**Kick-off memo: automatic transfer switch panel, 160 A**

Farms, clinics and pumping stations with a standby generator need the load moved to it when the mains fails, and back again, with nobody there. We will build a wall-mounted automatic transfer switch panel, 1,000 a year.

**Electrical**
- Two sources and one load: 400/230 V, 50 Hz, four poles, 160 A continuous.
- Positions: mains, off, generator. Both sources must never be connected together, even by hand or with failed electronics.
- It keeps its position without any supply.
- Fault level 8 kA for 1 s, cleared by breakers upstream. Impulse voltage 6 kV.
- Load on the generator within 10 s of the generator being ready.
- It starts the generator through a potential-free contact and runs its logic from the 12 V starter battery when the mains is dead.

**Use**
- A weekly test transfer and return for 20 years.
- Manual operation with at most 100 N at the hand. Off must take a padlock with a 6 mm shackle.
- With the door open, a 12 mm test finger touches nothing live from the front, and control fuses (10 x 38 mm links) can be changed with that protection in place.

**Installation**
- Indoor plant rooms up to 40 °C, IP54.
- Wall space 700 wide, 1,200 high, 350 deep, fixings included. At most 70 kg, for two fitters.
- 70 mm² cables with M8 lugs. Source cables enter from below, through glands up to M50.
- Door opens at least 90° with the 3 mm double-bit key that sites already hold.

**Our shop**
We are a sheet-metal and switchgear maker. We can pay for moulds and small press tools, but not for press tools of cabinet size. One person wires each panel, so wiring must be done at a bench and not inside the cabinet.

**Design reasoning**

## What the numbers ask for

- **Contact speed.** A hand may move slowly, and an arc doesn't wait. The contacts need a speed of their own.
- **Duty.** 52 tests x 20 years x 2 transfers x 2 throws is about 4,200 throws.
- **Fault.** The switch must stay closed at 8 kA, about 13.6 kA peak.
- **Insulation.** 6 kV impulse asks for 5.5 mm of air.
- **Heat.** I allow 35 W of losses. Over about 1.5 m², without the back, at 5 W/m²K that is 4.7 K, so the cabinet needs no vents, which suits IP54.

## One switch, two decks

| Choice | Option | Result |
|---|---|---|
| Switching | Two contactors | Drop out without supply. Lost. |
| | Two motorised breakers | Two drives, and an interlock between separate devices. Lost. |
| | **One changeover switch** | One shaft works both sources. |
| Decks | Side by side | 8 poles x 35 + 37 + 100.5 + 20 = 438 mm wide. It fits, but the load links grow long and must cross or nest. Lost. |
| | **One behind the other** | Each link is a plain bridge over 90 mm. The switch face lies 200 mm from the cabinet's back. |
| Drive | Motor geared to the contacts | At 90°/s a knife tip at 31 mm moves 49 mm/s: an 8 mm gap takes 0.16 s, eight mains cycles. Lost. |
| | **Springs throw, hand or motor only winds** | Contact speed no longer depends on either. |

Rail and cross ducts of 456 mm beside a 40 mm riser lead to a 552 mm mounting plate in a 600 mm body. The lower terminals' bolts stand about 255 mm above the floor, which leaves room for the 110 mm or so that a 15 mm core, bent to a 60 mm radius, needs to step 73 mm back to the rear terminals.

## Current path

Each pole has two breaks in series. Two silvered copper knives, 12 x 3, close on both faces of a 4 mm fixed contact at each end. Each break opens about 8 mm beside three steel arc plates. The neutral contact is 15 wide against 12, so it makes first and breaks last.

The narrowest section is the fixed contact: 12 x 4 less four bevels leaves 42.5 mm², or 3.8 A/mm², over a few millimetres before the terminal takes over. The load bars are 20 x 4 and stand 15 mm apart.

A bow spring presses each knife end with 28 N. A fault blows contacts apart, so steel pinch plates cover the knives and draw together as current rises. I estimate 65 N left on each end at 13.6 kA peak; this needs the type test.

## Throwing the shaft

A star wheel with valleys at I, 0 and II turns between two sprung rollers. Each spring gives 193 N in a valley and 313 N on a crest. Over a lift of about 5.7 mm, two springs store 2 x 253 N x 5.7 mm = 2.9 J. Released over 40°, that averages 4.1 N m.

The crest lies about 50° from 0. The gears trail the shaft by 16° of play, so by estimate the knives meet at 69° and part at 36°, both after a crest.

A steel arm ends each throw on a polyurethane buffer. A throw may land there with 15 N m, an estimate still to be tested. On a 12 mm lever that is 1,250 N, which bends the 10 mm shaft to about 530 MPa at the arm's pin hole. The shaft is therefore 42CrMo4 at 1,100 MPa.

## Never both sources

Each deck has a mitre pinion with one tooth; the rest of it is a plain cone. The tooth works its deck on one side of 0. On the other side the plain cone blocks the wheel's two teeth and locks that deck open. The interlock is the drive itself, so hand and motor both obey it.

## Motor and hand

A bought 24 V gearmotor gives 10 N m at 15 rpm. An 18:42:18 train reaches across to the shaft at 1:1 and leaves 8.7 N m for the 7 N m needed. The drive gear pushes through a dog with 115° free to each side, so a parked motor leaves the full 90° throw to the handle.

The selector at manual, the inserted handle and the pulled padlock hasp each open a microswitch in the motor's circuit.

## Cabinet and guard

Back and sides are one folded sheet, with roof and floor welded in. At 1.5 mm they weigh about 17 kg. The door's foam bead is squeezed from 6.5 to 4.5 mm on a raised lip.

A clear shield ends at 698 mm height. The fuse rail sits at 824 mm, above it, so fuses change with the shield on. The controller closes as its own unit and clamps into the door from behind.

## Materials and processes at 1,000 a year

| Pieces | Material | Process, and what it asks |
|---|---|---|
| Body, door | DC01, 1.5 and 2 | Laser, brake, powder; bend reliefs, roof and floor welded in |
| Mounting plate, switch base, gear plate | Galvanised steel, 2.5 and 3 | Laser, brake where folded; bush seats reamed |
| 16 pole shells, cases, covers | PA6-GF30 V0 | Moulded, with draft. Two like shells make a pole, so one mould serves all 16 shells |
| 8 rotors | BMC | Pressed; side cores for the knife slots |
| Knives, contacts, terminals | Copper, silvered | Blanked; knives and contacts coined to their bevels |
| Load bars, links | Copper, the links silvered | Cut and bent |
| Mitre gears | 16MnCr5 | Metal injection moulded, since a hob can't cut one or two teeth beside a plain cone |
| Spur gears | 16MnCr5, 42CrMo4 | Turned, hobbed, hardened |
| Star wheel, rollers | 16MnCr5 | Turned, the star milled; case-hardened |
| Shield | PC V0, 3 | Cut, bent hot |

Bought: gearmotor, microswitches, contactor, relay, fuse holders, rail terminals, ducts, insulators, locks, bushes and fasteners.

## Built at the bench

1. Weld and coat body and door.
2. Braze contacts to terminals, load the rotors, close each pole.
3. Pin the hubs to the shaft. Cage each throw spring with a screw under a hand press, close the mechanism at 0, then back the screws off.
4. Build the motor drive on the base. Two 3 mm pins hold gears and dog in time while the mechanism drops into mesh. Add poles and tie rods, then pull the pins.
5. Fit and wire everything on the mounting plate, outside the cabinet.
6. Bolt the plate in; fit shield and door; connect the door loop and earth strap.
7. Test insulation, earthing and a transfer.

## Against the brief

| Target | Verdict |
|---|---|
| 700 x 1,200 x 350 | Met: 600 x 1,000 x 300; about 1,062 high and 305 deep with brackets |
| 70 kg | Met: 60 kg |
| Never both sources | Met by the gears' geometry, throughout the travel: a deck's knives meet about 69° to its own side of 0, where the other is locked open. The gears' strength against a forced handle is still to be worked out |
| Keeps position unpowered | Met: star wheel and springs, with 193 N on each roller in a valley |
| 160 A at 40 °C | Temperature rise to be tested |
| 8 kA for 1 s; 6 kV | To be tested. First the fixed contact's heating must be worked out: 8 kA on 42.5 mm² is 188 A/mm², too much for 1 s unless knives and terminal draw off enough heat. If not, it must be thicker |
| 10 s | To be tested. Calculated with a return to park at 0: (115 + 115 + 205)° / 90°/s = 4.8 s, plus a dead time set to 3 s = 7.8 s |
| Start contact, 12 V supply | Relay and battery feed provided; the starter's voltage dip to be tested |
| 20 years of tests | To be tested |
| 100 N by hand | To be tested: 7 N m is 78 N at 90 mm, but 100 N at 70 mm, the middle of a full grip on the 110 mm lever, which leaves no margin. A 130 mm lever would move that middle to 90 mm; the model lacks it so far |
| 6 mm padlock | The 7 mm eye takes it and stands 3 mm clear of the cover; room for the lock's body in the shield's window to be tested |
| Test finger | To be tested, above all at the shield's window |
| Fuses with guard on | Met: rail at 824 mm, shield's edge at 698 mm |
| IP54 | To be tested |
| M8 lugs, M50 glands | Met: 8.5 mm holes; a blank plate over a 500 x 170 opening |
| Door 90° | Met: 110°; the locks take the 3 mm double-bit key |
| Bench wiring | Missed for the door loop and earth strap, which are connected in the cabinet; our shop must be asked whether it allows that |
| No press tools of cabinet size | Met: laser and brake |

**Trade-offs I accept**
- The panel has no overcurrent protection in its main path and relies on the upstream breakers.
- IP54 also needs the installer to close the four wall holes; sealing discs are supplied.
- The shaft is bent both ways at its cross holes, so the life test must watch it. This stays open: notch and fatigue, which the 530 MPa leaves out, must be calculated before release, and the shaft made thicker if they demand it.

The hinge leaves stop the door, and forced beyond that the pins yield from an estimated 55 N: a fitter who leans on the open door exceeds that and may bring it down on himself. A safe stop is therefore missed. Before release, a stay that bears a leaning fitter must stop the door between 90° and the leaves' 110°. The model still lacks this stay. I take 300 N at the door's edge, 590 mm from the pins: 177 N m, or 1.2 kN on a stay that pulls 150 mm from them. Still to be worked out are its anchors in sheet of 1.5 and 2 mm, the load on the pins, the door's twist if only one end is held, and a path clear of lip, shield and door loop.

design.py (build123d, millimetres) builds the pieces and their assembly, and ends with product, the parts list, where each made piece names the folder of its shop programs. Its other words: bodies: what moves as one, the first standing still; joins: how the copies of a body hold; joints: a tree, each at 0 in the pose drawn; after: joints that move first; holds_by: the pair that keeps a setting, or hand, or load; stops: copies that meet at the end of a range; couples: gears, screws, belts and cables; followers: pushed along until they touch; springs: their two ends; order: each copy with the way it comes from, and how far; show: about six seconds of the product at work; stands: false if it is held, hung or bolted down; mounted: what a wall, door or bench holds; window: a spring in windows of both bodies; pushed: stays until it is moved on; yearly: how many are made in a year; spec: the ratings, loads, sizes and flows of such a product; aside: pushed off its place meanwhile; drives: what moves each axis; tools: tool points with their payload; harnesses: wires and cables with their ends, holds and runs, cut to length. Part 1 of 6:

FILE: design.py
"""Automatic transfer switch panel, 160 A, four poles, in a wall cabinet.

Sizes are given as the fitter sees the panel: u to his right, v up, w from the back wall toward him.
The product stands with its back to -y, so x = -u, y = w, z = v.
"""
import math

from build123d import *


DRAFT = 0.5
M2, M4, M5, M6, M8 = 2, 4, 5, 6, 8  # threads are drawn at their outside diameter
TAP_DRILL = {M4: 3.3, M6: 5}
WALL, RIB, INSIDE_R = 2.5, 2, 0.7  # of all mouldings; a boss or cored hole is given by the radii at its two ends

# ---- Body
WIDTH, HEIGHT = 600, 1000
FLOOR_V = 7  # it stands on the gland plate's screw heads
BODY_H, BODY_D = HEIGHT - FLOOR_V, 273
MID_V = FLOOR_V + BODY_H / 2
SHEET = 1.5
FRAME, LIP_W = 22, 283.5
OPEN_U, OPEN_V = WIDTH / 2 - FRAME, BODY_H / 2 - FRAME
WALL_HOLE, WALL_HOLES = 8.5, (538, 932)
STUDS, STUD_D, STUD_H, STUD_HOLE = (506, 928), 16, 13, 10
STUD_THREAD, STUD_LEAD, STUD_TAPPED, STUD_DRILLED, STUD_SPIGOT = 14, 0.8, 10, 12, (STUD_HOLE - 0.1, 1)
GLAND_OPENING, GLAND_PLATE, GLAND_W = (500, 170, 10), (544, 214, 8), 132  # with their corners' radii
GLAND_PILOT, GLAND_HOLE = 3.3, 4.8
GLAND_GASKET, GLAND_GAP = 3, 2  # free and squeezed
GLAND_SCREWS = [(u, w) for u in (-240, -80, 80, 240) for w in (-97, 97)] + [(-262, 0), (262, 0)]
BODY_EARTH_STUDS = [(85, 160), (60, 235)]  # v, w on the right wall
WALL_BRACKET, WALL_BRACKET_CORNER, WALL_BRACKET_HOLES = (44, 78, 5), 14, (28, -29)  # the holes for the cabinet's bolt and the wall's, from its middle
SUNK_HEAD, SUNK_HOLE = 2.24 * M6, (6.6, 14)  # ISO 10642; its hole and countersink leave the head under the face that lies on the wall
WALL_BRACKET_STACKS = [(-224, 90, 4), (-173, 108, -6)]  # u, w, turn: they lie in the cabinet for the installer
WALL_KIT_US, WALL_KIT_WS, SEALING_DISC = [-234 + k * 22 for k in range(4)], (162, 182), (20, 0.3)  # their bolts, and discs that close the wall holes from inside

# ---- Door, hinges, locks
DOOR_SIZE, DOOR_SHEET, DOOR_RIM, DOOR_W = (596, 990), 2, 12, 290
DOOR_IN_W = DOOR_W - DOOR_SHEET
DOOR_SWING, DOOR_SEAM = 110, 0.5
GASKET_WIDE, GASKET_HIGH, GASKET_R = 10, 6.5, 3
KNUCKLE_D, KNUCKLE_L, KNUCKLE_CHAMFER, HINGE_PIN_D, PIN_CHAMFER = 9, 30, 0.4, 5, 0.5
HINGE_U, HINGE_W = DOOR_SIZE[0] / 2 - DOOR_SHEET - KNUCKLE_D / 2, DOOR_IN_W - KNUCKLE_D / 2
HINGE_VS = [MID_V + k * 400 for k in (1, 0, -1)]
KNUCKLE_VS = [v + step for v, step in zip(HINGE_VS, (KNUCKLE_L, KNUCKLE_L, -KNUCKLE_L - 0.5))]  # the lowest keeps the door from lifting
LEAF_SCREW_HOLE, LEAF_SCREW_PITCH, LEAF_SCREW_W = 4.3, 18, 278.5  # M4
LEAF_EYE, LEAF_LIP, LEAF_FLANGE = KNUCKLE_D / 2 - 0.4, OPEN_U + SHEET - HINGE_U, BODY_D - HINGE_W  # from the pin
KNUCKLE_BORE, LEAF_BORE, PIN_BEND_R = HINGE_PIN_D + 0.3, HINGE_PIN_D + 0.03, 10
PIN_SHANK, PIN_KNEE, PIN_TAIL = 2 * KNUCKLE_L + 4, 5, (14, 110)  # from where the pin enters; the tail's length and angle
PIN_KNURL, KNURL_D = (1, 7), HINGE_PIN_D + 0.08  # from where the pin enters the leaf: it slides in by hand up to there
LEAF_SCREWS = [(s * LEAF_SCREW_PITCH / 2, LEAF_SCREW_W - HINGE_W) for s in (1, -1)]
LEAF_SCREW_VS = [v + s * LEAF_SCREW_PITCH / 2 for v in HINGE_VS for s in (1, -1)]
LOCK_U, LOCK_VS, LOCK_TURN = -254, [MID_V + 418, MID_V - 418], 90
LOCK_HOLE, LOCK_FLATS = 22.5, 20.2  # the standard cut-out of quarter-turn locks
LOCK_GRIP = DOOR_W - BODY_D + SHEET
CAM_T, CAM_WIDE, CAM_REACH, CAM_SQUARE, CAM_RAMP, CAM_TIP = 4, 19, 36, 8, (7, 3), 16
DOOR_EARTH_STUDS = [(245, MID_V + 439), (245, MID_V - 439)]
DOOR_SIGN, SHIELD_SIGN, LABEL_T = 100, 90, 0.2
DOOR_SIGN_V, SHIELD_SIGN_V, EARTH_LABEL_AT = 224, 539, (212, 133)

# ---- Controller
CTRL_U, CTRL_V = 11, 881
BEZEL, BEZEL_H = (240, 180), 9
CTRL_CASE, CTRL_CUTOUT, CTRL_SKIRT, CTRL_LID_H = (220, 160), (222, 162), 18, 6
CTRL_BOARD, BOARD_T, CTRL_BOARD_Z = (210, 150), 1.6, -1  # its front face, from the door's
CTRL_SCREWS, CTRL_SCREW_HOLE = (196, 136), 3.8
CTRL_POSTS, CTRL_RIB_V = [(70, 36), (50, 16), (80, -30), (20, -20), (-48, -22)], -68  # behind the keys and before the headers
CTRL_R, CTRL_SIDE, CTRL_LIP, CTRL_RIB, SEAL_RIB = 4, 2, (0.25, 1.05, 1.5), (170, 1.4), (2.5, 4)  # the lip's play, width and height; the seal rib from the cut-out
BEZEL_BOSS, BEZEL_PILOT, LID_BOSS, LID_POST, LID_POST_CORE = (3.5, 3.7), (2.8, 8.2), (4.2, 3.8), (3.5, 3.3), (1.9, 2.1)
CLAMP, CLAMP_NECK, CLAMP_LIP, CLAMP_PLAY = (9, 10, 9), 3.5, (2, 2.5), 0.1  # the block; the hook's thickness, and its lip's thickness and length
CLAMP_V, CLAMP_Z, CLAMP_WINDOW, JACK_SCREW_L = 55, -12, (10.4, 6.5), 25  # windows in the bezel's sides, and their rear edge
CTRL_GASKET, CTRL_GAP = 3, 2  # free and squeezed
DISPLAY_AT, DISPLAY_VIEW, WINDOW_T, WINDOW_LAP = (-20, 26), (82, 48), 1, 3
KEY_D, KEY_SWITCH_H = 13, 5.3  # the stem ends just over a tactile switch of 5
KEY_FOOT, KEY_SKIRT, KEY_STEM, KEY_RIM, KEY_PRESS = (6.9, 8.55, 1.5), (1, 4), 4, 0.6, 0.3  # the foot's radii and height; the skirt's thickness and height
KEY_WELL, KEY_WELL_BORE = (9.35, 9.45), (8.35, 8.25)  # behind the bezel: the key's foot plugs it
KEYS = [(60, 46), (40, 26), (60, 26), (80, 26), (40, 6), (60, 6), (90, -20), (90, -40), (-66, -31), (-47, -42), (-28, -31)]
MODE_KEYS = [(6, -31), (34, -31)]
LAMPS = [(-89, 36), (-84, -9), (-84, -19), (-10, -9), (-10, -19), (60, -20), (60, -31), (60, -42)]
LAMP_D = 3
SIGNAL_PITCH, SENSE_PITCH = 5.08, 7.62
CTRL_PLUG_V, CTRL_PLUG_WINDOW = -58, 22
CTRL_PLUGS = {"mains": (-68, 4, SENSE_PITCH), "generator": (-28, 4, SENSE_PITCH), "switch": (22, 4, SIGNAL_PITCH), "battery": (62, 3, SIGNAL_PITCH)}  # u, poles, pitch
CALLS = ("COM", "TO1", "TO0", "TO2")
PLUG_NETS = {"mains": ("M1F", "M2F", "M3F", "MN"), "generator": ("G1F", "G2F", "G3F", "GN"), "switch": CALLS, "battery": ("+12V", "GND", "START"),
             "supply": ("PE", "N", "LF"), "control": CALLS, "signal": ("VOP", "IS1", "IS0", "IS2", "GND")}  # by pin

# ---- Mounting plate
PLATE, PLATE_T, PLATE_RIM, PLATE_NOTCH, PLATE_HOLE = (552, 948), 2.5, 15, (15, 26), 9
PLATE_W = SHEET + STUD_H + PLATE_T
SPARE_HOLES = {
    4.2: [(-250, 691), (-200, 691), (-250, 621), (-198, 621), (-250, 591), (-134, 416), (-114, 365), (-154, 306), (229, 562), (214, 416)],
    5.5: [(-264, 896), (-264, 761), (-224, 562), (-224, 384), (-245, 96), (176, 96)],
    6.8: [(-245, 651), (16, 557), (35, 548), (-34, 528), (-34, 492), (-84, 498), (175, 651), (64, 439), (71, 429)],
    9: [(-144, 647), (-194, 557), (-191, 489), (-153, 490), (-133, 490), (-193, 379), (-191, 355), (-153, 297), (-133, 297), (-156, 285), (220, 558), (75, 491), (118, 494)],
}

# ---- Rail: IEC 60715, 35 x 7.5
RAIL_U, RAIL_V, RAIL_L, RAIL_H = 2.5, 824, 456, 7.5
RAIL_SCREWS = [-213, 0, 213]
RAIL_W = PLATE_W + RAIL_H
MODULE, TERMINAL_PITCH, TWIN_PITCH, CONTACTOR_PITCH = 17.5, 8.2, 6.2, 11
RELAY_U, BATTERY_FUSE_U, CONTACTOR_U = -135, -122, 71
FUSE_US = [-108.5 + k * MODULE for k in range(7)]
AUX_FUSE_U = FUSE_US[-1] + 1.5 * MODULE
TERMINAL_US = [103 + k * TERMINAL_PITCH for k in range(6)]
TWIN_US = [153 + k * TWIN_PITCH for k in range(2)]
CONTACTOR_POLES = [(k - 1.5) * CONTACTOR_PITCH for k in range(4)]
PUSHER, PUSHERS, TWIN_PUSHER, TWIN_PUSHERS = (6.5, 7), [(14, 36), (-14, 36)], (4.5, 5), [(-35, 30), (-13.5, 52), (13.5, 52)]  # size; v and height
PUSHER_SEAT, PUSHER_BARB = 5, 0.4
MARKERS, TWIN_MARKERS, BRIDGE_AT = [(3, 38)], [(-4, 55), (4, 55)], (-3.2, 38)  # v and height

# ---- Ducts
DUCT_WIDE, DUCT_HIGH, DUCT_WALL, DUCT_SLOT, DUCT_PITCH = 40, 80, 1.5, 5, 10
CROSS_DUCT_L, CROSS_DUCT_VS = 456, [919, 732]
RISER_U, RISER_V, RISER_L = 251, 617, 650
CROSS_DUCT_U = RISER_U - DUCT_WIDE / 2 - CROSS_DUCT_L / 2
CROSS_DUCT_SCREWS, RISER_SCREWS, DOOR_DUCT_STUDS = [-200, 200], [-290, 0, 240], [-170, 90]
DOOR_DUCT_U, DOOR_DUCT_V, DOOR_DUCT_L, DOOR_DUCT_HIGH = 78, 736, 380, 60
DOOR_DUCT_ENTRY, LOOP_D = 52, 12  # where the door loop enters the duct
P_CLIP, P_CLIP_TAB, P_CLIP_REACH, CLIP_SPACER = (LOOP_D + 5, 15), 1.6, 16.5, 25  # DIN 3016: its ring's outside and width; from its hole to the ring's middle
WALL_CLIP_AT, DOOR_CLIP_AT = (756, 120), (DOOR_DUCT_L / 2 - DOOR_DUCT_ENTRY, 9)  # their studs: v and w on the right wall; along the door's duct and under its middle
LOOM_W, DOOR_LOOM_W = PLATE_W + 35, DOOR_IN_W - 36
SADDLE, SADDLE_FLOOR = (16, 12, 7.5), 1.5

# ---- Touch shield
SHIELD_WIDE, SHIELD_T, SHIELD_W, SHIELD_VS, SHIELD_ROOF = 534, 3, 216, (145, 698), 170
SHIELD_WINDOW = (-130, 70, 277, 375)
SHIELD_SCREW_U, BRACKET_VS = 243, [647, 158]
BRACKET_WIDE, BRACKET_T, BRACKET_STUD_W, BRACKET_ENDS = 28, 2, 235, (12, 11)  # beyond screw and stud
CLINCH_HOLE, WELD_STUD_HOLE, SHIELD_HOLE, SHIELD_R = 8.7, 8, 7, 3

# ---- Switch: a and b are u and v from its main shaft
SHAFT_U, SHAFT_V = 42.5, 328
BASE_T, BASE_RIM = 3, 16.5
BACK_W = PLATE_W + BASE_T
SWITCH_H, POLE, CELL_D, CAP_H, CAP_FLAT, CAP_EDGE = 98, 35, 78, 12, 74, 8
GROOVE_B, GROOVE_WIDE, GROOVE_DEEP = 32, 8, 0.6  # for legend strips
DECK = CELL_D + CAP_H
ROTOR_WS = [BACK_W + DECK + CELL_D / 2, BACK_W + CELL_D / 2]  # mains in front, generator behind
CASE_D = DECK + CELL_D
CASE_W, CAP_W, FACE_W = BACK_W + CASE_D / 2, BACK_W + CASE_D, BACK_W + 2 * DECK
MECH, MOTOR_BAY, END_T = 37, 100.5, 10
POLE_AS = [MECH / 2 + POLE * (k + 0.5) for k in range(4)]  # N, L1, L2, L3
LEFT_A, RIGHT_A = -MECH / 2 - MOTOR_BAY, MECH / 2 + 4 * POLE
BAY_A = LEFT_A + MOTOR_BAY / 2
FEET = [(a, b) for a in (-129, 169) for b in (58, -58)]
FOOT_HOLE, EAR_WIDE, EAR_END, RIM_FROM = 5.5, 15, 8, 11  # the last two from the holes
ROD_X, ROD_B, ROD_L, ROD_HOLE, ROD_SEAT, ROD_SEAT_D = 30, 41, 297, 4.3, 4.5, 9
ROD_BOSS, ROD_CORE, ROD_SLEEVE, RIB_TO = (3.75, 3.9), (2.6, 2.44), (4.1, 4.8, 4 * POLE - 0.4), SWITCH_H / 2 - 1  # the sleeve's bore, outside and length; ribs end inside the wall
LAP_T, LAP_H, LAP_PLAY = 1.15, 1.5, 0.1  # between the two shells of a pole
RODS = [(s * ROD_B, w + s * ROD_X) for w in ROTOR_WS for s in (1, -1)]
BASE_SCREW_B, BASE_SCREW_SLOT = 28, (5.8, 3.8)  # the slots take up the scatter of the stack's length
BASE_SCREWS = [(a, s * BASE_SCREW_B) for a in (LEFT_A - END_T / 2, RIGHT_A + END_T / 2) for s in (1, -1)]
END_RIB, BASE_BOSS, HOLDER_BOSS = 1.8, (13, 6.4), (3.2, 3)  # in the end plates; the first boss is long and wide
POLE_WINDOW, POLE_WINDOW_T, POLE_PANE, FASCIA_T = (22, 35), 1.5, (27, 43), 0.5
HOOK_WIDE, HOOK_T, HOOK_L, HOOK_CATCH, HOOK_BARB = 6, 1.2, 7.8, 6, 0.5  # they hold the pole covers
LUG_SLOT, VENT_X, VENT = (3, 1), 19, (2, 6)
TAP_SADDLES = [(a + POLE - 5, b) for b in (-112, -97) for a in POLE_AS]  # on the mounting plate, behind the installer's cables: a row for the mains, one for the generator
MOTOR_SADDLES = [(a, -82) for a in (153, 70, -15)]
PILOT, CLEAR, BASE_PILOT = 2.3, 3.2, (2.8, 11)  # holes for tapping screws of 2.9, and of 3.5 with its depth

# Contacts
BAR_WIDE, BAR_T, BOLT_HOLE = 20, 4, 8.5  # M8, for lugs of 70 mm2
TERMINAL_FROM, TERMINAL_TO, TERMINAL_BOLT, WAIST = 33, 75, 65, (14, WALL + 0.2)  # the waist's width and length
BLADE_WIDE, NEUTRAL_WIDE, BLADE_FROM, BLADE_TO = 12, 15, 23, 45  # the neutral makes 3.5 degrees before the phases, and breaks after them
BLADE_LEAD, KNIFE_LEAD, LEAD_ANGLE = 1, 0.6, 20  # the bevels catch a knife that stands 1.3 off
KNIFE_L, KNIFE_WIDE, KNIFE_T, BOW_T, BOW_FREE = 62, 12, 3, 0.6, 3.5  # the bows are bent so many degrees further than they sit: 28 N on each end of a knife
PINCH_T, PINCH_R, PINCH_L, PINCH_TONGUE = 1.5, 0.8, 34, (10, 42)  # at 13.6 kA peak the steel adds about 29 N to each end, and the knives' own pull 25, against 17 of blow-off
PINCH_WIDE = KNIFE_WIDE + 0.2 + 2 * PINCH_T
ROTOR_D, JOURNAL_D, ROTOR_SQUARE, ROTOR_PEG, ROTOR_SLOT = 32, 24, 14, 6, 8.5
PEG_CORNER, PEG_ROOT, PEG_CHAMFER = 2, 0.8, 1.2
ROTOR_PIN_SEAT, ROTOR_PIN_L, ROTOR_PIN_TO, KNIFE_HOLE = 2.98, 22, 12.5, 3.2
ROTOR_THROW, ROTOR_OVERRUN = 56, 2  # from closed to where it stands at 0; its stops lie beyond both, and take only its own swing
ROTOR_STOP_RS, ROTOR_STOP_H, ROTOR_LUG_HALF = (17, 20.5), 6.5, 20
BOW_L, BOW_WIDE, BOW_BACK, BOW_PRESS = 40, 15, 12, 0.3
ARC_XS, ARC_T, ARC_FROM, ARC_TO, ARC_THROAT = (13, 17, 21), 1.5, 22, 44, 14
COMB_H, COMB_RIM, TERMINAL_RIB_H, TERMINAL_RIB_TO, TERMINAL_LAND = 2.5, 2, 9, 43, (35, 38)

# Mechanism. Hand or motor only winds the shaft up to the star's crest, 50 degrees from 0; the springs throw it on, away from both.
# The pinions trail the shaft, so the knives meet at 69 degrees and part at 36, each time in that flight. Contacts, gears and star run in grease.
THROW, FREE_TRAVEL = 90, 115  # to each side: the motor parks within 20 of its middle, and leaves the whole throw free for the handle
PINION_PLAY, SOCKET_PLAY = 16, 22.5  # degrees to each side of their pins in the shaft
GEAR_M, BACKLASH, DRIVE_Z, IDLER_Z = 1.5, 0.08, 18, 42  # the backlash comes off each gear's tooth
MITRE_M, MITRE_Z, MITRE_BACKLASH, LOCK_CONE, MITRE_FLOOR = 2, 12, 0.15, -0.5, -1.5  # the pinion's plain cone and the floor inside the teeth, in modules over the pitch cone
PINION_TOOTH, WHEEL_GAP = -54, -19  # degrees from the pinion's slot, and from a flat of the wheel's square
BEVEL_HUB, PINION_BACK, BEVEL_INNER = 18, 14, 0.7  # the pinion's hub, and its back from the apex; the teeth's inner ends, as a share of the cone's length
WHEEL_D, WHEEL_T, WHEEL_BACK = 30, 2.1, MECH / 2 - WALL - 0.05
SHAFT_D, SHAFT_WS, SHAFT_CHAMFER, PIN_D, RUNNING, BREAK = 10, (18, 176), 0.5, 4, 0.04, 0.3  # a journal's play; a turned edge's chamfer
PIN_SEAT, PLUNGER_SEAT, END_PLAY = PIN_D - 0.02, PIN_D - 0.05, 0.1
PINION_PIN, STAR_PIN = 20, 8
HUB_D, HUB_L, HUB_PIN, HUB_R = 14, 11, 7, 0.5  # of star wheel, driver and position cam; the radius at every hub's root
GEAR_W, GEAR_T, REAR_BUSH_L = 26.7, 8, 7
DRIVE_BORE, DRIVER_W, DRIVER_T = SHAFT_D + 2, GEAR_W + GEAR_T + END_PLAY, 4
DOG_RS, DOG_TOP, LUG_HALF = (8.7, 11.5), DRIVER_W + DRIVER_T - GEAR_W, 15
DOG_HALF = 180 - FREE_TRAVEL - LUG_HALF - 0.5  # the springs, not the motor, take the shaft to its stop
ROLLER_D, ROLLER_L, ROLLER_BORE = 10, 11.4, PIN_D + 0.05
ROLLER_B, CREST, FLANK_R = 14, (20.2, 52), 15  # the track of a roller's centre: valley, crest with its angle from 0, and flanks. A throw takes about 6.5 N m
CREST_R, STAR_T, STAR_HUB = 1, 8, STAR_PIN + 4
GUIDE, PLUNGER_WIDE, PLUNGER_TOP, PLUNGER_TIP, PLUNGER_LIFT, PLUNGER_SPIGOT = 20.6, 20.2, 8, -4.5, 6.5, (14.6, 1.5)
PLUNGER_POST, PLUNGER_PILOT = (7, 8), 2.8  # for the screw that cages the spring between plunger and seat
SEAT_FLANGE, SEAT_CUP, SEAT_FLOOR, SEAT_BORE, SEAT_HOLE, SEAT_SPIGOT = 1, (14.5, 8.2), 1, 7.5, 4, (9.5, 2)  # cup and spigot: across and long
CAGE_SCREW_L, CAGE_DRAW, CAGE_SLACK = 16, 2, 0.8  # it holds the plunger so far off the star while the case is closed, and is then backed off until its head is so far free
LEGEND_STRIP = (MECH - 2, GROOVE_WIDE - 0.5)
CASE_STRIP = (MECH - 1, 13)  # over the seat's mouth
SPRING_D, SPRING_WIRE, SPRING_COILS, SPRING_FREE = 20, 2.5, 3.5, 32.5  # 193 N in a valley, 313 on a crest
SPRING_L = SWITCH_H / 2 - WALL - 0.1 - SEAT_FLANGE - ROLLER_B - PLUNGER_TOP
STOP_W, STOP_D, STOP_T, STOP_LUG, STOP_REACH, THRUST_D, THRUST_W = 170, 25, 8, 6, 15.6, 17, 181.5
ARM_W, ARM_T, ARM_R, ARM_PIN, ARM_HUB = 84.5, 6, 15.5, 9.5, 13.5  # the stop arm ends each throw on a buffer, before the rotors reach their stops
BUFFER, BUFFER_B, BUFFER_STEM, BUFFER_BARB, BUFFER_BOSS, BUFFER_CORE = (8, 2), 12, 3, (3.8, 2), 9, (2.2, 2.35)  # its head, across and high; the boss that it snaps into
HASP_T, HASP_PULL, HASP_W, HASP_R, HASP_CHEEK = 2, 12, 163.5, 0.5, 3
HASP_SPRING_B, HASP_SPRING_FROM, HASP_SPRING_D, HASP_SPRING_WIRE, HASP_SPRING_COILS, HASP_SPRING_FREE = 35, 3, 4.5, 0.4, 11, 28  # 3.1 N at rest, 7.2 pulled
HASP_SPRING_L = CAP_W - WALL - HASP_W - HASP_SPRING_FROM
SOCKET_D, SOCKET_TOP_W, HANDLE_SQUARE = 12, 208, 7
SOCKET_HUB, SOCKET_NOTCH, SOCKET_SQUARE, SOCKET_PILOT = (16, 12), (3, 10.3), (HANDLE_SQUARE + 0.1, 9), (7.3, 11)  # across and deep; the notch's end from the axis
SOCKET_CLAW, SOCKET_BORE_L = 5, SHAFT_WS[1] + END_PLAY - STOP_W + SOCKET_HUB[1]
CENTRING_PIN_WS, CENTRING_PIN_REACH = (160.7, 166.5), (10.5, 11.3)  # in the shaft, in the socket
CENTRING_R, CENTRING_T, CENTRING_GAP, CENTRING_FREE = SOCKET_HUB[0] / 2 + 0.2, 0.5, 2.4, 10  # rolled so many degrees further than it sits
COLLAR_D, COLLAR_BORE, COLLAR_H, COLLAR_LABEL = 32.5, 28, 22, (8, 13.5, 200)  # the label's foot, height and arc
SOCKET_FLUTE, SOCKET_POINTER = (3, 4.7, 9), (2, 4.7, 2)  # wide, the root from the axis, long
MECH_SCREWS, MECH_SCREW_SEAT, MECH_PILOT_L, MECH_BLOCK = [(-14, 44.5), (12, -44.5)], 3.5, 6.6, 6
MECH_BOSS, MECH_SCREW_WELL = (3.9, 4.05), (2.9, 3.1)
CASE_SCREWS, CASE_SPIGOT, CASE_SCREW_SEAT = [(21, 38), (-21, -38)], (5.6, 1.2), 3  # beside the throw springs: w from the middle, and b
CASE_BOSS, CASE_WELL_BOSS, CASE_CORE = (3.5, 3.65), (4.6, 4.75), (1.8, 1.95, 11)
GUIDE_FROM, GUIDE_RAIL_X, BUSH_SEAT_WIDE, BUSH_WALL, STOP_BLOCK = 9, 5.5, 22, 2, (4, 3)
HASP_STOP_B, HASP_GUIDE_B, HASP_NECK, HASP_ARM_B, HASP_FINGER = 40, 29, (41, 46.3), 13, (-3.5, 6, 10)  # the finger's back, front and tip
HASP_EYE, HASP_NOSE_W, HASP_NICK, HASP_SWITCH_B = (52, 7, 194), 203.5, 2, 26  # the eye's edge, hole and w: a shackle of 3 keeps the finger 4.5 deep in the notch
FEELER_B, FEELER_W, FEELER_WIDE, FEELER_PEG, FEELER_HOLE, FEELER_SWITCH_W, FEELER_SWING = 19, 132, 5, 3, 3.2, 176, 1.2
FEELER_NOSE, FEELER_LEAD = (9.9, 12.2, 213), (1.6, 5)  # inner and outer edge, and the tip's w; the lead-in's depth and length
CASE_SLOT_DEEP, CASE_SLOTS = 1.2, [(-74, -59, 0, 2), (-41, -32, 0, 1)]  # along the case from its middle, and across from its seam
CASE_POCKETS = {1: [(20, 30, 2, 4), (12, 20, 17, MECH / 2)], -1: [(20, 30, 2, 4), (70, 79, 2, 7), (-74, -66, 16, MECH / 2)]}  # in the top of the left and of the right case
COLLAR_NOTCH, COLLAR_FLUTES, TAB_R, TAB_OUT = (2, 3), (2.8, 1.2, 8), 23, 6  # the flutes' pitch, width and length
PRY_SLOT, HASP_WINDOWS = (7, 10, 25.8), [(-3.2, 3.2, -47.5, -41.5), (-3.2, 3.2, -52.2, -48.7)]

# Motor operator
IDLER_A = -GEAR_M * (DRIVE_Z + IDLER_Z) / 2
MOTOR_A, MOTOR_D, MOTOR_L, MOTOR_PILOT, MOTOR_PCD, MOTOR_SHAFT = 2 * IDLER_A, 52, 100, 32, 40, 12
MOTOR_VOLTS, MOTOR_AMPS, MOTOR_RPM = 24, 1.2, 15  # at 10 N m
GEAR_PLATE_W, GEAR_PLATE_T, POST_L = 42, 3, 110
DECK_W = GEAR_PLATE_W + GEAR_PLATE_T
PARK_CAM_W, MOTOR_BOARD_W = DECK_W + 0.5, DECK_W + POST_L
PILLARS = [(a, b) for a in (-27, -112) for b in (33, -33)]
PILLAR_D, PILLAR_FOOT, PILLAR_TAPPED, PILLAR_DRILLED = 8, (12, 4), 8, 10
PILLAR_SEAT, PILLAR_RIVET, PILLAR_SPIGOT = 6, 8, BASE_T + 0.4  # the last is its length before it is riveted
POST_HOLE, BOARD_HOLE, GEAR_PLATE_RIM, BOARD_RIM, BOARD_TABS = 4.5, 4.3, (6, 5.5), (5.5, 6), (-102, -33)  # the rims lie beyond the pillars
BUSH_SEAT, IDLER_BORE, IDLER_COLLAR, IDLER_JOURNAL, CAM_SEAT, CAM_FLAT, CAM_SEAT_L = 18, 14, 17, 12, 8, 3, 8
IDLER_FLAT = 6.2  # in line with the cam's flat
IDLER_CLIP, IDLER_GROOVE = (12, 23, 1.3, 10.45), 1.4  # DIN 6799: groove, outside, thickness, mouth
TIMING_HOLE, TIMING_R, TIMING_RIB_B = 3, 17, 25  # one pin through base, idler and gear plate, another through the case into the dog: so both are parked as they come into mesh
PINION_HUB, MOTOR_FLAT, SET_SCREW_Z, FLANGE_HOLE = (20, GEAR_T + 7), MOTOR_SHAFT / 2 - 1, GEAR_T + 3.5, 5.3
CAM_R, CAM_RISE, MICRO, MICRO_PIN, MICRO_X = 14, 1, (20, 10, 6.4), 2, 2.75  # the switches are DIN 41635 B: their middle lies beside the button
MICRO_ENDS, MICRO_HOLES = [MICRO_X + s * MICRO[0] / 2 for s in (-1, 1)], [(MICRO_X + s * 4.75, 7) for s in (-1, 1)]
CAM_CLIP, CAM_GROOVE, CAM_TAIL = (6, 12, 0.7, 5.26), 0.8, 2.5  # DIN 6799: groove, outside, thickness, mouth; the shaft's end beyond the cam
CAM_HUB, CAM_RAMP_TO, CAM_DWELL = 12, 18, 2  # the lobe in degrees from its middle
CAM_BORE = (CAM_SEAT - 0.12, CAM_FLAT - 0.04)  # across, and to its flat
FINGER_R, FINGER_T, FINGER_W = 15.5, 3, DECK_W + MICRO[2] / 2  # the position cam's lobe
MICRO_R = FINGER_R - CAM_RISE + MICRO_PIN
MICRO_BOSS, MICRO_PILOT, IDLER_WINDOW = (2.2, 2.35), (0.9, 0.83, 7.4), (44, 7.5)
LEAD_HOLE, LEAD_HOLE_B, LEAD_HOLE_W, INTERLOCK_HOLE_W = 7, MICRO_R + MICRO[1] / 2, 70, 168
BAY_SCREW_AS, BAY_SCREW_W, BAY_TAB_AS, BAY_TAB, LUG_T = [-110.5, -27], 170, [-88, -50], 8, 4.4
BOND_A, BOND_W, BOND_HOLE = -85, 100, 4.3  # the housing's earth screw, in its bottom
KNOCK_OUT_A, KNOCK_OUT_W, KNOCK_OUT, KNOCK_OUT_WEB = -86, 151, (35, 9), 3
BAY_PLUGS = {"signal": (-50, 1, 5), "supply": (-77, -1, 3), "control": (-51.5, -1, 4)}  # a, top or bottom, poles
LEAD_PLUGS = {"Motor": ((-51, -10), ("MA", "MB")), "At I": ((-38, 25), ("GND", "AT1")), "At II": ((-38, -30), ("GND", "AT2")),
             "At 0": ((-27, -10), ("GND", "AT0")), "Parked": ((-50, 25), ("GND", "PARKED")), "Selector": ((-61, 25), ("UNLOCKED", "COM")),
             "Handle": ((-87, 26), ("VOP", "HANDS_OFF")), "Hasp": ((-87, 35), ("HANDS_OFF", "UNLOCKED"))}  # on the motor board: place and nets
POWER_LEADS, INTERLOCK_LEADS = ("Motor", "Selector"), ("Handle", "Hasp")  # the first are on JST XH, all others on JST PH
FRONT_LEADS = ("Selector", *INTERLOCK_LEADS)
HEADER_H, HEADER_L, PLUG_NOSE = 8.4, 12, (6, 8)
SIGNAL_POLES = [k * SIGNAL_PITCH for k in range(-2, 3)]
PLUG_L, PLUG_BACK, PLUG_FRONT, PLUG_SCREW_Z, PLUG_SCREW_DOWN = 14, -4, 8, 9, 2.2
PLUG_WINDOWS = [(PLUG_BACK - 1, PLUG_FRONT + 1), (-9, 9)]  # back and front edge in the housing's top and bottom
PLUG_B, PLUG_W = 46.5, MOTOR_BOARD_W + BOARD_T + HEADER_H / 2
SELECTOR_A, SELECTOR_B, SELECTOR_TAB, SELECTOR_TAB_L, SELECTOR_TRAVEL = -108, 2.5, (11, 7), 20, 23
SELECTOR_BODY, SELECTOR_W = (13, -27.5, 5.5), 186.5  # width, lower and upper end; the floor that it slides on
SELECTOR_TALL = FACE_W - WALL - SELECTOR_W
SELECTOR_SCREWS, SELECTOR_GUIDE_BOSS = [(14, -22), (22, 18)], 4.8
BALL_D, BALL_Y, BALL_SINK, DIMPLE_BEYOND, DIMPLE_HOLE = 5, -22, 1, 0.3, 2.2  # the dimples lie beyond the ends of the travel, so the ball draws the selector onto its stops
DIMPLES = [(0, BALL_Y - DIMPLE_BEYOND), (0, BALL_Y + SELECTOR_TRAVEL + DIMPLE_BEYOND)]
DETENT_SPRING_D, DETENT_SPRING_WIRE, DETENT_SPRING_COILS, DETENT_SPRING_FREE = 4.5, 0.5, 4, 7.5  # 4.5 N in a dimple, 7 between them
DETENT_SPRING_Z = BALL_D / 2 - BALL_SINK + math.sqrt((BALL_D / 2) ** 2 - (DETENT_SPRING_D / 2 - DETENT_SPRING_WIRE) ** 2)
DETENT_SPRING_L = SELECTOR_TALL - RIB - DETENT_SPRING_Z
GUIDE_BOSS, GUIDE_PILOT_L, GUIDE_T, GUIDE_SIDE = (2.9, 3.1), 9, 2, (1.6, 8)  # the sides' reach and height
SELECTOR_RAMP, SELECTOR_BUTTON_Y = (1.4, 3.5), 20  # the flank behind the ramp keeps the button down over the last 5 of the travel
SELECTOR_SWITCH = Pos(SELECTOR_BODY[0] / 2 + MICRO_PIN - CAM_RISE, SELECTOR_BUTTON_Y) * Rot(0, 0, -90)
HANDLE_B, HANDLE_W, HANDLE_HUB, HANDLE_L, HOLDER_T, HOLDER_SCREW_W, CLIP_T = 12, 195, 27, 35, 3, 167, 0.6
HOLDER_BACK, HOLDER_H, FUSE_POCKET_BS, FUSE_POCKET, FUSE_ROOM = 20, 80, (-21, -33), (24, 8.4, 10), (20.8, 5.4)  # for links of 5 x 20
FUSE_SLIT = (1.4, 3.5)  # in a pocket's end, to lever the link out: wide and high
CLIP_WIDE, CLIP_MOUTH, CLIP_ARM, CLIP_PRESS = 14, 9, (3.5, 7.5), 0.45  # the arms' lower edge and width
HANDLE_BUTT, HANDLE_NECK, HANDLE_STEP, HANDLE_RIB, BAYONET = 20, (11.4, 11.2), 19, (3.9, 3, 10), 3
LEVER_WIDE, LEVER_T, LEVER_CHANNEL, HANDLE_RING, HANDLE_CORE = 16, 9, 10.4, (9.5, 9.2), (6.7, 6.4)
HANDLE_GAP, HANDLE_WAIST, LEVER_L, PEG_FROM, PEG_BOSS = 1.5, 12, 110, 3, HANDLE_L - SOCKET_SQUARE[1]
HANDLE_KEY = (2.2, 5.35)  # for the socket's flute: wide, and its edge from the axis

# ---- Bars
LINK_T, LINK_SCREWS = 3, (17, 76)
BAR_END = TERMINAL_TO - TERMINAL_BOLT  # beyond its bolt
LINK_TOP = BAR_END + 2 * LINK_T
LINK_LINE = [(-BAR_END, 0), (LINK_TOP, 0), (LINK_TOP, DECK + LINK_T), (-BAR_END, DECK + LINK_T)]
INSULATOR_H = 50
LOAD_BAR_TOPS, LOAD_BOLT_DOWN, INSULATOR_DOWN = [578, 608, 638], 10, 59
SENSE_SCREW_V, JOGGLE_V, JOGGLE_ANGLE = 422, 436, 30
EARTH_U, EARTH_V, EARTH_L, EARTH_PITCH = 261, 160, 136, 29
EARTH_VS = [EARTH_V + k * EARTH_PITCH for k in (2, 1, 0, -1, -2)]

# ---- Standard parts
HEXES = {4: (7, 2.8, 3.2), 6: (10, 4, 5.2), 8: (13, 5.3, 6.8)}  # across flats, head, nut
PANS = {2: (4, 1.6), 4: (8, 3.1), 5: (9.5, 3.7), 6: (12, 4.6), 2.2: (4.2, 1.8), 2.9: (5.5, 2.4), 3.5: (6.7, 2.9), 4.2: (8, 3.5)}
WASHERS = {6: (6.4, 12), 8: (8.4, 16), "wide": (6.4, 18)}
LOCK_WASHERS = {4: (4.3, 8, 0.5), 6: (6.4, 11, 0.7)}
WASHER_T, NUT_M8, STUD_FLANGE, WELD_STUD_L = 1.6, HEXES[8][2], 0.8, 16

FRONT = Plane(origin=(0, 0, 0), x_dir=(-1, 0, 0), z_dir=(0, 1, 0)).location
TO_RIGHT, TO_LEFT, TO_TOP, TO_FLOOR, FLIP, HALF_TURN = Rot(0, 90, 0), Rot(0, -90, 0), Rot(-90, 0, 0), Rot(90, 0, 0), Rot(180, 0, 0), Rot(0, 0, 180)
UP = (Align.CENTER, Align.CENTER, Align.MIN)
DOWN = (Align.CENTER, Align.CENTER, Align.MAX)


def put(u, v, w):
    return FRONT * Pos(u, v, w)


def on_switch(a, b, w):
    return put(SHAFT_U + a, SHAFT_V + b, w)


def level(z):
    return Plane.XY.offset(z)


def corners(wide, high):
    return [(su * wide / 2, sv * high / 2) for su in (1, -1) for sv in (1, -1)]


def inside_corners(part):
    """A moulding's sharp inside edges."""
    normals = {}
    for face in part.faces():
        for edge in face.edges():
            normals.setdefault(edge, []).append(face.normal_at(edge @ 0.5))
    return ShapeList(edge for edge, n in normals.items() if n[0].dot(n[-1]) < 0.97 and n[0].cross(n[-1]).dot(edge % 0.5) < 0)


def roots(part, floor):
    """Those at which walls, ribs and bosses rise from its floor."""
    return inside_corners(part).filter_by_position(Axis.Z, floor - 0.01, floor + 0.01)


# ================================================================ Sketches

def span(x0, x1, y0, y1, r=0):
    """A rectangle by its edges."""
    with BuildSketch() as s:
        with Locations(((x0 + x1) / 2, (y0 + y1) / 2)):
            Rectangle(abs(x1 - x0), abs(y1 - y0))
        if r:
            fillet(s.vertices(), r)
    return s.sketch


def panel(size, beyond, r):
    """A rounded rectangle that reaches so far beyond a size all round."""
    with BuildSketch() as s:
        RectangleRounded(size[0] + 2 * beyond, size[1] + 2 * beyond, r)
    return s.sketch


def outline(points):
    """A polygon that faces +z, whichever way its corners run."""
    area = sum(p[0] * q[1] - q[0] * p[1] for p, q in zip(points, points[1:] + points[:1]))
    with BuildSketch() as s:
        Polygon(*(points if area > 0 else points[::-1]), align=None)
    return s.sketch


def both_sides(half):
    """A line of corners, then its mirror image across x = 0 on the way back."""
    return half + [(-x, y) for x, y in half[::-1]]


def dots(places, d):
    with BuildSketch() as s:
        with Locations(*places):
            Circle(d / 2)
    return s.sketch


def folded(points, t, r=None):
    """The section of a sheet that lies to the left of a line of corners, bent at each with the inside radius r."""
    line = [Vector(p) for p in points]
    ways = [(q - p).normalized() for p, q in zip(line, line[1:])]
    lefts = [Vector(-d.Y, d.X) for d in ways]
    other = [p + (a + b) * (t / (1 + a.dot(b))) for p, a, b in zip(line, lefts[:1] + lefts, lefts + lefts[-1:])]
    with BuildSketch() as s:
        add(outline([(p.X, p.Y) for p in line + other[::-1]]))
        for k in range(1, len(line) - 1):
            inner, outer = (other[k], line[k]) if ways[k - 1].cross(ways[k]).Z > 0 else (line[k], other[k])
            fillet(s.vertices().sort_by_distance(inner)[0], r or t)
            fillet(s.vertices().sort_by_distance(outer)[0], (r or t) + t)
    return s.sketch


def polar(r, degrees):
    return (r * math.cos(math.radians(degrees)), r * math.sin(math.radians(degrees)))


def sector(inner, outer, middle, half):
    """Part of a ring, so many degrees to each side of its middle."""
    with BuildSketch() as s:
        Circle(outer)
        Circle(inner, mode=Mode.SUBTRACT)
        add(outline([(0, 0), *[polar(2 * outer, middle + k * half) for k in (-1, 0, 1)]]), mode=Mode.INTERSECT)
    return s.sketch


def tooth_gap(teeth, m=GEAR_M, backlash=BACKLASH):
    """The gap between two involute teeth of 20 degrees, on the x axis."""
    alpha = math.radians(20)
    pitch = m * teeth / 2
    base, root, tip = pitch * math.cos(alpha), pitch - 1.25 * m, pitch + 1.15 * m

    def flank(r):
        roll = math.acos(min(base / r, 1))
        return polar(r, math.degrees(math.pi / 2 / teeth + backlash / 2 / pitch + math.tan(roll) - roll - math.tan(alpha) + alpha))

    start = max(base, root + 0.1 * m)
    side = [flank(start + (tip - start) * k / 4) for k in range(5)]
    foot = flank(root)
    with BuildSketch() as s:
        with BuildLine():
            Spline(*[(x, -y) for x, y in side])
            Line((side[-1][0], -side[-1][1]), side[-1])
            Spline(*side[::-1])
            Polyline(side[0], foot, (foot[0], -foot[1]), (side[0][0], -side[0][1]))
        make_face()
    return s.sketch


def spur(teeth, start=0):
    gap = tooth_gap(teeth)
    with BuildSketch() as s:
        Circle(GEAR_M * (teeth + 2) / 2)
        with PolarLocations(0, teeth, start):
            add(gap, mode=Mode.SUBTRACT)
    return s.sketch


def flatted(d, flat):
    """A circle with one flat, so far from its centre."""
    with BuildSketch() as s:
        Circle(d / 2)
        add(span(flat, d, -d, d), mode=Mode.SUBTRACT)
    return s.sketch


def arch(wide, long):
    """A strip along y, its round end about the origin."""
    with BuildSketch() as s:
        Circle(wide / 2)
        add(span(-wide / 2, wide / 2, 0, long))
    return s.sketch


def bow_tie(half, reach):
    """The room that a cross pin along x takes as it turns so many degrees to each side."""
    waist = PIN_D / 2 / math.cos(math.radians(half))
    mouth = waist + reach * math.tan(math.radians(half))
    return outline([(reach, -mouth), (reach, mouth), (0, waist), (-reach, mouth), (-reach, -mouth), (0, -waist)])


def hexagon(across):
    with BuildSketch() as s:
        RegularPolygon(across / 2, 6, major_radius=False)
    return s.sketch


# ================================================================ Body

def make_shell():
    """Back and sides in one sheet, with the front flanges and the lips that the gasket meets."""
    side = [(WIDTH / 2, 0), (WIDTH / 2, BODY_D), (OPEN_U + SHEET, BODY_D), (OPEN_U + SHEET, LIP_W)]
    butt = OPEN_U + 2 * SHEET
    with BuildPart() as p:
        extrude(Plane.XZ * folded([(-u, w) for u, w in side[::-1]] + side, SHEET), BODY_H / 2, both=True)
        for s in (1, -1):
            extrude(level(BODY_D - 2 * SHEET) * span(-butt, butt, s * OPEN_V, s * BODY_H), FRAME, mode=Mode.SUBTRACT)
        extrude(dots(corners(*WALL_HOLES), WALL_HOLE), SHEET, mode=Mode.SUBTRACT)
        extrude(dots(corners(*STUDS), STUD_HOLE), SHEET, mode=Mode.SUBTRACT)
        screws = dots([(v - MID_V, LEAF_SCREW_W) for v in LEAF_SCREW_VS], LEAF_SCREW_HOLE)  # in both lips: the door can be hung on either side
        extrude(Plane.YZ * screws, WIDTH / 2, both=True, mode=Mode.SUBTRACT)
    return p.part


def make_roof():
    inside, butt = WIDTH / 2 - SHEET, OPEN_U + 2 * SHEET
    with BuildPart() as p:
        with BuildSketch(Plane.XZ):
            add(span(-inside, inside, SHEET, BODY_D - SHEET, SHEET))
            add(span(-butt - SHEET, butt + SHEET, BODY_D - 3 * SHEET, BODY_D), mode=Mode.SUBTRACT)  # bend reliefs
        extrude(amount=SHEET)
        extrude(Plane.YZ * folded([(0, SHEET), (0, BODY_D), (SHEET - FRAME, BODY_D), (SHEET - FRAME, LIP_W)], SHEET), butt, both=True)
    return p.part


def make_floor():
    with BuildPart() as p:
        add(make_roof())
        with BuildSketch(Plane.XZ):
            with Locations((0, GLAND_W)):
                RectangleRounded(*GLAND_OPENING)
                with Locations(*GLAND_SCREWS):
                    Circle(GLAND_PILOT / 2)
        extrude(amount=SHEET, mode=Mode.SUBTRACT)
    return p.part


def make_gland_plate():
    """Blank: the installer drills it for his glands."""
    with BuildPart() as p:
        with BuildSketch():
            RectangleRounded(*GLAND_PLATE)
        extrude(amount=SHEET)
        extrude(dots(GLAND_SCREWS, GLAND_HOLE), SHEET, mode=Mode.SUBTRACT)
    return p.part


def make_gland_gasket():
    with BuildPart() as p:
        with BuildSketch():
            RectangleRounded(*GLAND_PLATE)
            RectangleRounded(*GLAND_OPENING, mode=Mode.SUBTRACT)
        extrude(amount=GLAND_GASKET)
        extrude(dots(GLAND_SCREWS, GLAND_HOLE + 0.2), GLAND_GASKET, mode=Mode.SUBTRACT)
    return p.part


def make_plate_stud():
    """Welded over a hole in the back, which centres it: M8 for the mounting plate, M6 from behind for a wall bracket."""
    spigot, long = STUD_SPIGOT
    with BuildPart() as p:
        Cylinder(STUD_D / 2, STUD_H, align=UP)
        Cylinder(M8 / 2, STUD_H + STUD_THREAD, align=UP)
        chamfer(p.edges().sort_by(Axis.Z)[-1], STUD_LEAD)
        with Locations((0, 0, -long)):
            Cylinder(spigot / 2, long, align=UP)
            Cylinder(M6 / 2, STUD_TAPPED, align=UP, mode=Mode.SUBTRACT)
            Cylinder(TAP_DRILL[M6] / 2, STUD_DRILLED, align=UP, mode=Mode.SUBTRACT)
    return p.part


def make_wall_bracket():
    """The cabinet lies on z = 0, and its other face flat on the wall."""
    (wide, long, t), (bolt, anchor), (hole, mouth) = WALL_BRACKET, WALL_BRACKET_HOLES, SUNK_HOLE
    with BuildPart() as p:
        with BuildSketch() as s:
            add(outline(both_sides([(wide / 2, -long / 2), (wide / 2, long / 2 - WALL_BRACKET_CORNER), (wide / 2 - WALL_BRACKET_CORNER, long / 2)])))
            fillet(s.vertices(), 4)
            add(dots([(0, anchor)], WALL_HOLE), mode=Mode.SUBTRACT)
        extrude(amount=t)
        with Locations((0, bolt, t)):
            CounterSinkHole(hole / 2, mouth / 2, counter_sink_angle=90)
    return p.part


def make_sealing_disc():
    with BuildPart() as p:
        Cylinder(SEALING_DISC[0] / 2, SEALING_DISC[1], align=UP)
    return p.part

# ================================================================ Door

def make_door():
    """A tray, its face at z = 0."""
    (wide, high), t = DOOR_SIZE, DOOR_SHEET
    with BuildPart() as p:
        for plane, half, along in ((Plane.XZ, wide / 2, high / 2), (Plane.YZ, high / 2, wide / 2)):
            extrude(plane * folded(both_sides([(half, -DOOR_RIM), (half, 0)]), t), along - 2 * t, both=True)
        with BuildSketch(level(-DOOR_RIM)):  # the rims run on to the corner seams
            for s in (1, -1):
                add(span(-wide / 2, wide / 2, s * high / 2, s * (high / 2 - t)))
                add(span(s * wide / 2, s * (wide / 2 - t), t + DOOR_SEAM - high / 2, high / 2 - t - DOOR_SEAM))
        extrude(amount=DOOR_RIM - 2 * t - DOOR_SEAM)
        with BuildSketch():
            with Locations(*[(LOCK_U, v - MID_V) for v in LOCK_VS]):
                Circle(LOCK_HOLE / 2)
            add(span(LOCK_U - LOCK_FLATS / 2, LOCK_U + LOCK_FLATS / 2, -high, high), mode=Mode.INTERSECT)
            with Locations((CTRL_U, CTRL_V - MID_V)):
                RectangleRounded(*CTRL_CUTOUT, 1)
        extrude(amount=-t, mode=Mode.SUBTRACT)
    return p.part


def make_door_gasket():
    lip = (2 * OPEN_U + SHEET, 2 * OPEN_V + SHEET)
    with BuildPart() as p:
        with BuildSketch():
            add(panel(lip, GASKET_WIDE / 2, GASKET_R + GASKET_WIDE))
            add(panel(lip, -GASKET_WIDE / 2, GASKET_R), mode=Mode.SUBTRACT)
        extrude(amount=-GASKET_HIGH)
        fillet(p.edges().group_by(Axis.Z)[0], GASKET_R)
    return p.part


def make_door_knuckle():
    with BuildPart() as p:
        Cylinder(KNUCKLE_D / 2, KNUCKLE_L)
        chamfer(p.edges().filter_by(GeomType.CIRCLE), KNUCKLE_CHAMFER)
        Hole(KNUCKLE_BORE / 2)
    return p.part


def leaf_casting():
    """About the pin's axis. It sits in the corner of lip and flange; the door's rim swings through its hollow and stops under its arm."""
    rim, lip, flange = Vector(KNUCKLE_D / 2, DOOR_W - DOOR_RIM - HINGE_W), LEAF_LIP, LEAF_FLANGE
    stop, swept = rim.rotate(Axis.Z, -DOOR_SWING).Y, (rim + Vector(DOOR_SHEET, 0)).length
    with BuildSketch() as hollow:
        Circle(swept + 0.5)
        add(span(lip, -lip, flange, stop), mode=Mode.INTERSECT)
        fillet(hollow.vertices().group_by(Axis.Y)[-1], 1.2)
    with BuildPart() as p:
        with BuildSketch(Plane.XZ) as s:
            add(outline([(0, LEAF_EYE), (lip + 6.5, LEAF_EYE), (lip + 3, 0.4), (lip, 0), (lip, flange + SHEET), (lip + SHEET, flange), (0, flange)]))
            fillet([v for v in s.vertices() if lip + 2 < v.X < -1], 2)
            add(hollow.sketch, mode=Mode.SUBTRACT)
            Circle(LEAF_EYE)
        extrude(amount=KNUCKLE_L / 2, both=True)
    return p.part


def make_hinge_leaf():
    with BuildPart() as p:
        add(leaf_casting())
        extrude(Plane.XZ * dots([(0, 0)], LEAF_BORE), KNUCKLE_L / 2, both=True, mode=Mode.SUBTRACT)
        extrude(Plane.YZ.offset(LEAF_LIP) * dots(LEAF_SCREWS, M4), -LEAF_LIP - LEAF_EYE, mode=Mode.SUBTRACT)
    return p.part


HINGE_PIN_LINE = [(0, -PIN_SHANK), (0, PIN_KNEE), (polar(*PIN_TAIL)[0], PIN_KNEE + polar(*PIN_TAIL)[1])]


def make_hinge_pin(leaf=0):
    """Its tail is bent, to draw it by. leaf: how far down the pin its leaf begins, where the knurl grips."""
    with BuildPart() as p:
        with BuildLine(Plane.XZ):
            FilletPolyline(*HINGE_PIN_LINE, radius=PIN_BEND_R)
        with BuildSketch(level(HINGE_PIN_LINE[0][1])):
            Circle(HINGE_PIN_D / 2)
        sweep()
        chamfer(p.faces().filter_by(GeomType.PLANE).edges(), PIN_CHAMFER)
        extrude(level(-leaf - PIN_KNURL[1]) * dots([(0, 0)], KNURL_D), PIN_KNURL[1] - PIN_KNURL[0])
    return p.part


def make_middle_hinge_pin():
    """It passes the knuckle first, so its knurl lies further down."""
    return make_hinge_pin(KNUCKLE_L)


def make_lock_body():
    """Quarter-turn lock, M22 x 1.5 with flats of 20; the door's face is z = 0."""
    with BuildPart() as p:
        with BuildSketch():
            Circle(11)
            Rectangle(20, 22, mode=Mode.INTERSECT)
        extrude(amount=0.2 - LOCK_GRIP)
        Cylinder(13, 4, align=UP)
        chamfer(p.edges().sort_by(Axis.Z)[-1], 2)
        with Locations((0, 0, 4)):
            CounterBoreHole(6, 8, 13)
        with BuildSketch(level(-LOCK_GRIP)):  # the quarter that the insert's lug runs in
            Circle(8.5)
            add(span(-9, 1.5, -9, 1.5), mode=Mode.INTERSECT)
        extrude(amount=3.2, mode=Mode.SUBTRACT)
    return p.part


def make_lock_insert():
    """For a 3 mm double-bit key."""
    with BuildPart() as p:
        with Locations((0, 0, -9)):
            Cylinder(7.9, 5, align=UP)
            Cylinder(5.95, LOCK_GRIP - 9, align=DOWN)
            Cylinder(1.5, 12, align=UP)
            Box(2, 12, 10, align=UP)
        extrude(level(-LOCK_GRIP) * span(-8, 0, -1.5, 1.5), 3)
        with Locations((0, 0, 0.2 - LOCK_GRIP - CAM_T)):
            Box(CAM_SQUARE, CAM_SQUARE, CAM_T, align=UP)
            Cylinder(3, 11, align=UP, mode=Mode.SUBTRACT)
    return p.part


def make_lock_nut():
    with BuildPart() as p:
        extrude(hexagon(27), 5)
        Hole(11)
    return p.part


def make_lock_cam():
    """The ramps on its edges ride behind the frame and draw the door in."""
    half, (long, deep) = CAM_WIDE / 2, CAM_RAMP
    with BuildPart() as p:
        with BuildSketch():
            add(span(-CAM_REACH, half, -half, half, 4))
            Rectangle(CAM_SQUARE + 0.15, CAM_SQUARE + 0.15, mode=Mode.SUBTRACT)
        extrude(amount=-CAM_T)
        for s in (1, -1):
            extrude(Plane.YZ.offset(-CAM_REACH) * outline([(s * (half - long), 0), (s * half, 0), (s * half, -deep)]), CAM_TIP, mode=Mode.SUBTRACT)
    return p.part


def make_warning_sign(side):
    with BuildPart() as p:
        with BuildSketch() as s:
            RegularPolygon(side / math.sqrt(3), 3, rotation=90)
            fillet(s.vertices(), 1.5)
        extrude(amount=LABEL_T)
    return p.part


def make_label(wide, high):
    with BuildPart() as p:
        Box(wide, high, LABEL_T, align=UP)
    return p.part


# ================================================================ Controller (z = 0 is the door's face)

def clamp_windows(side, beyond=1):
    """The two in one side of the bezel."""
    inside = CTRL_CASE[0] / 2 - CTRL_SIDE - 0.2
    with BuildPart() as p:
        with BuildSketch(Plane.YZ.offset(side * inside)):
            with Locations(*[(s * CLAMP_V, CLAMP_Z + CLAMP_WINDOW[1] / 2) for s in (1, -1)]):
                RectangleRounded(*CLAMP_WINDOW, 0.3)
        extrude(amount=side * (CTRL_SIDE + beyond))
    return p.part
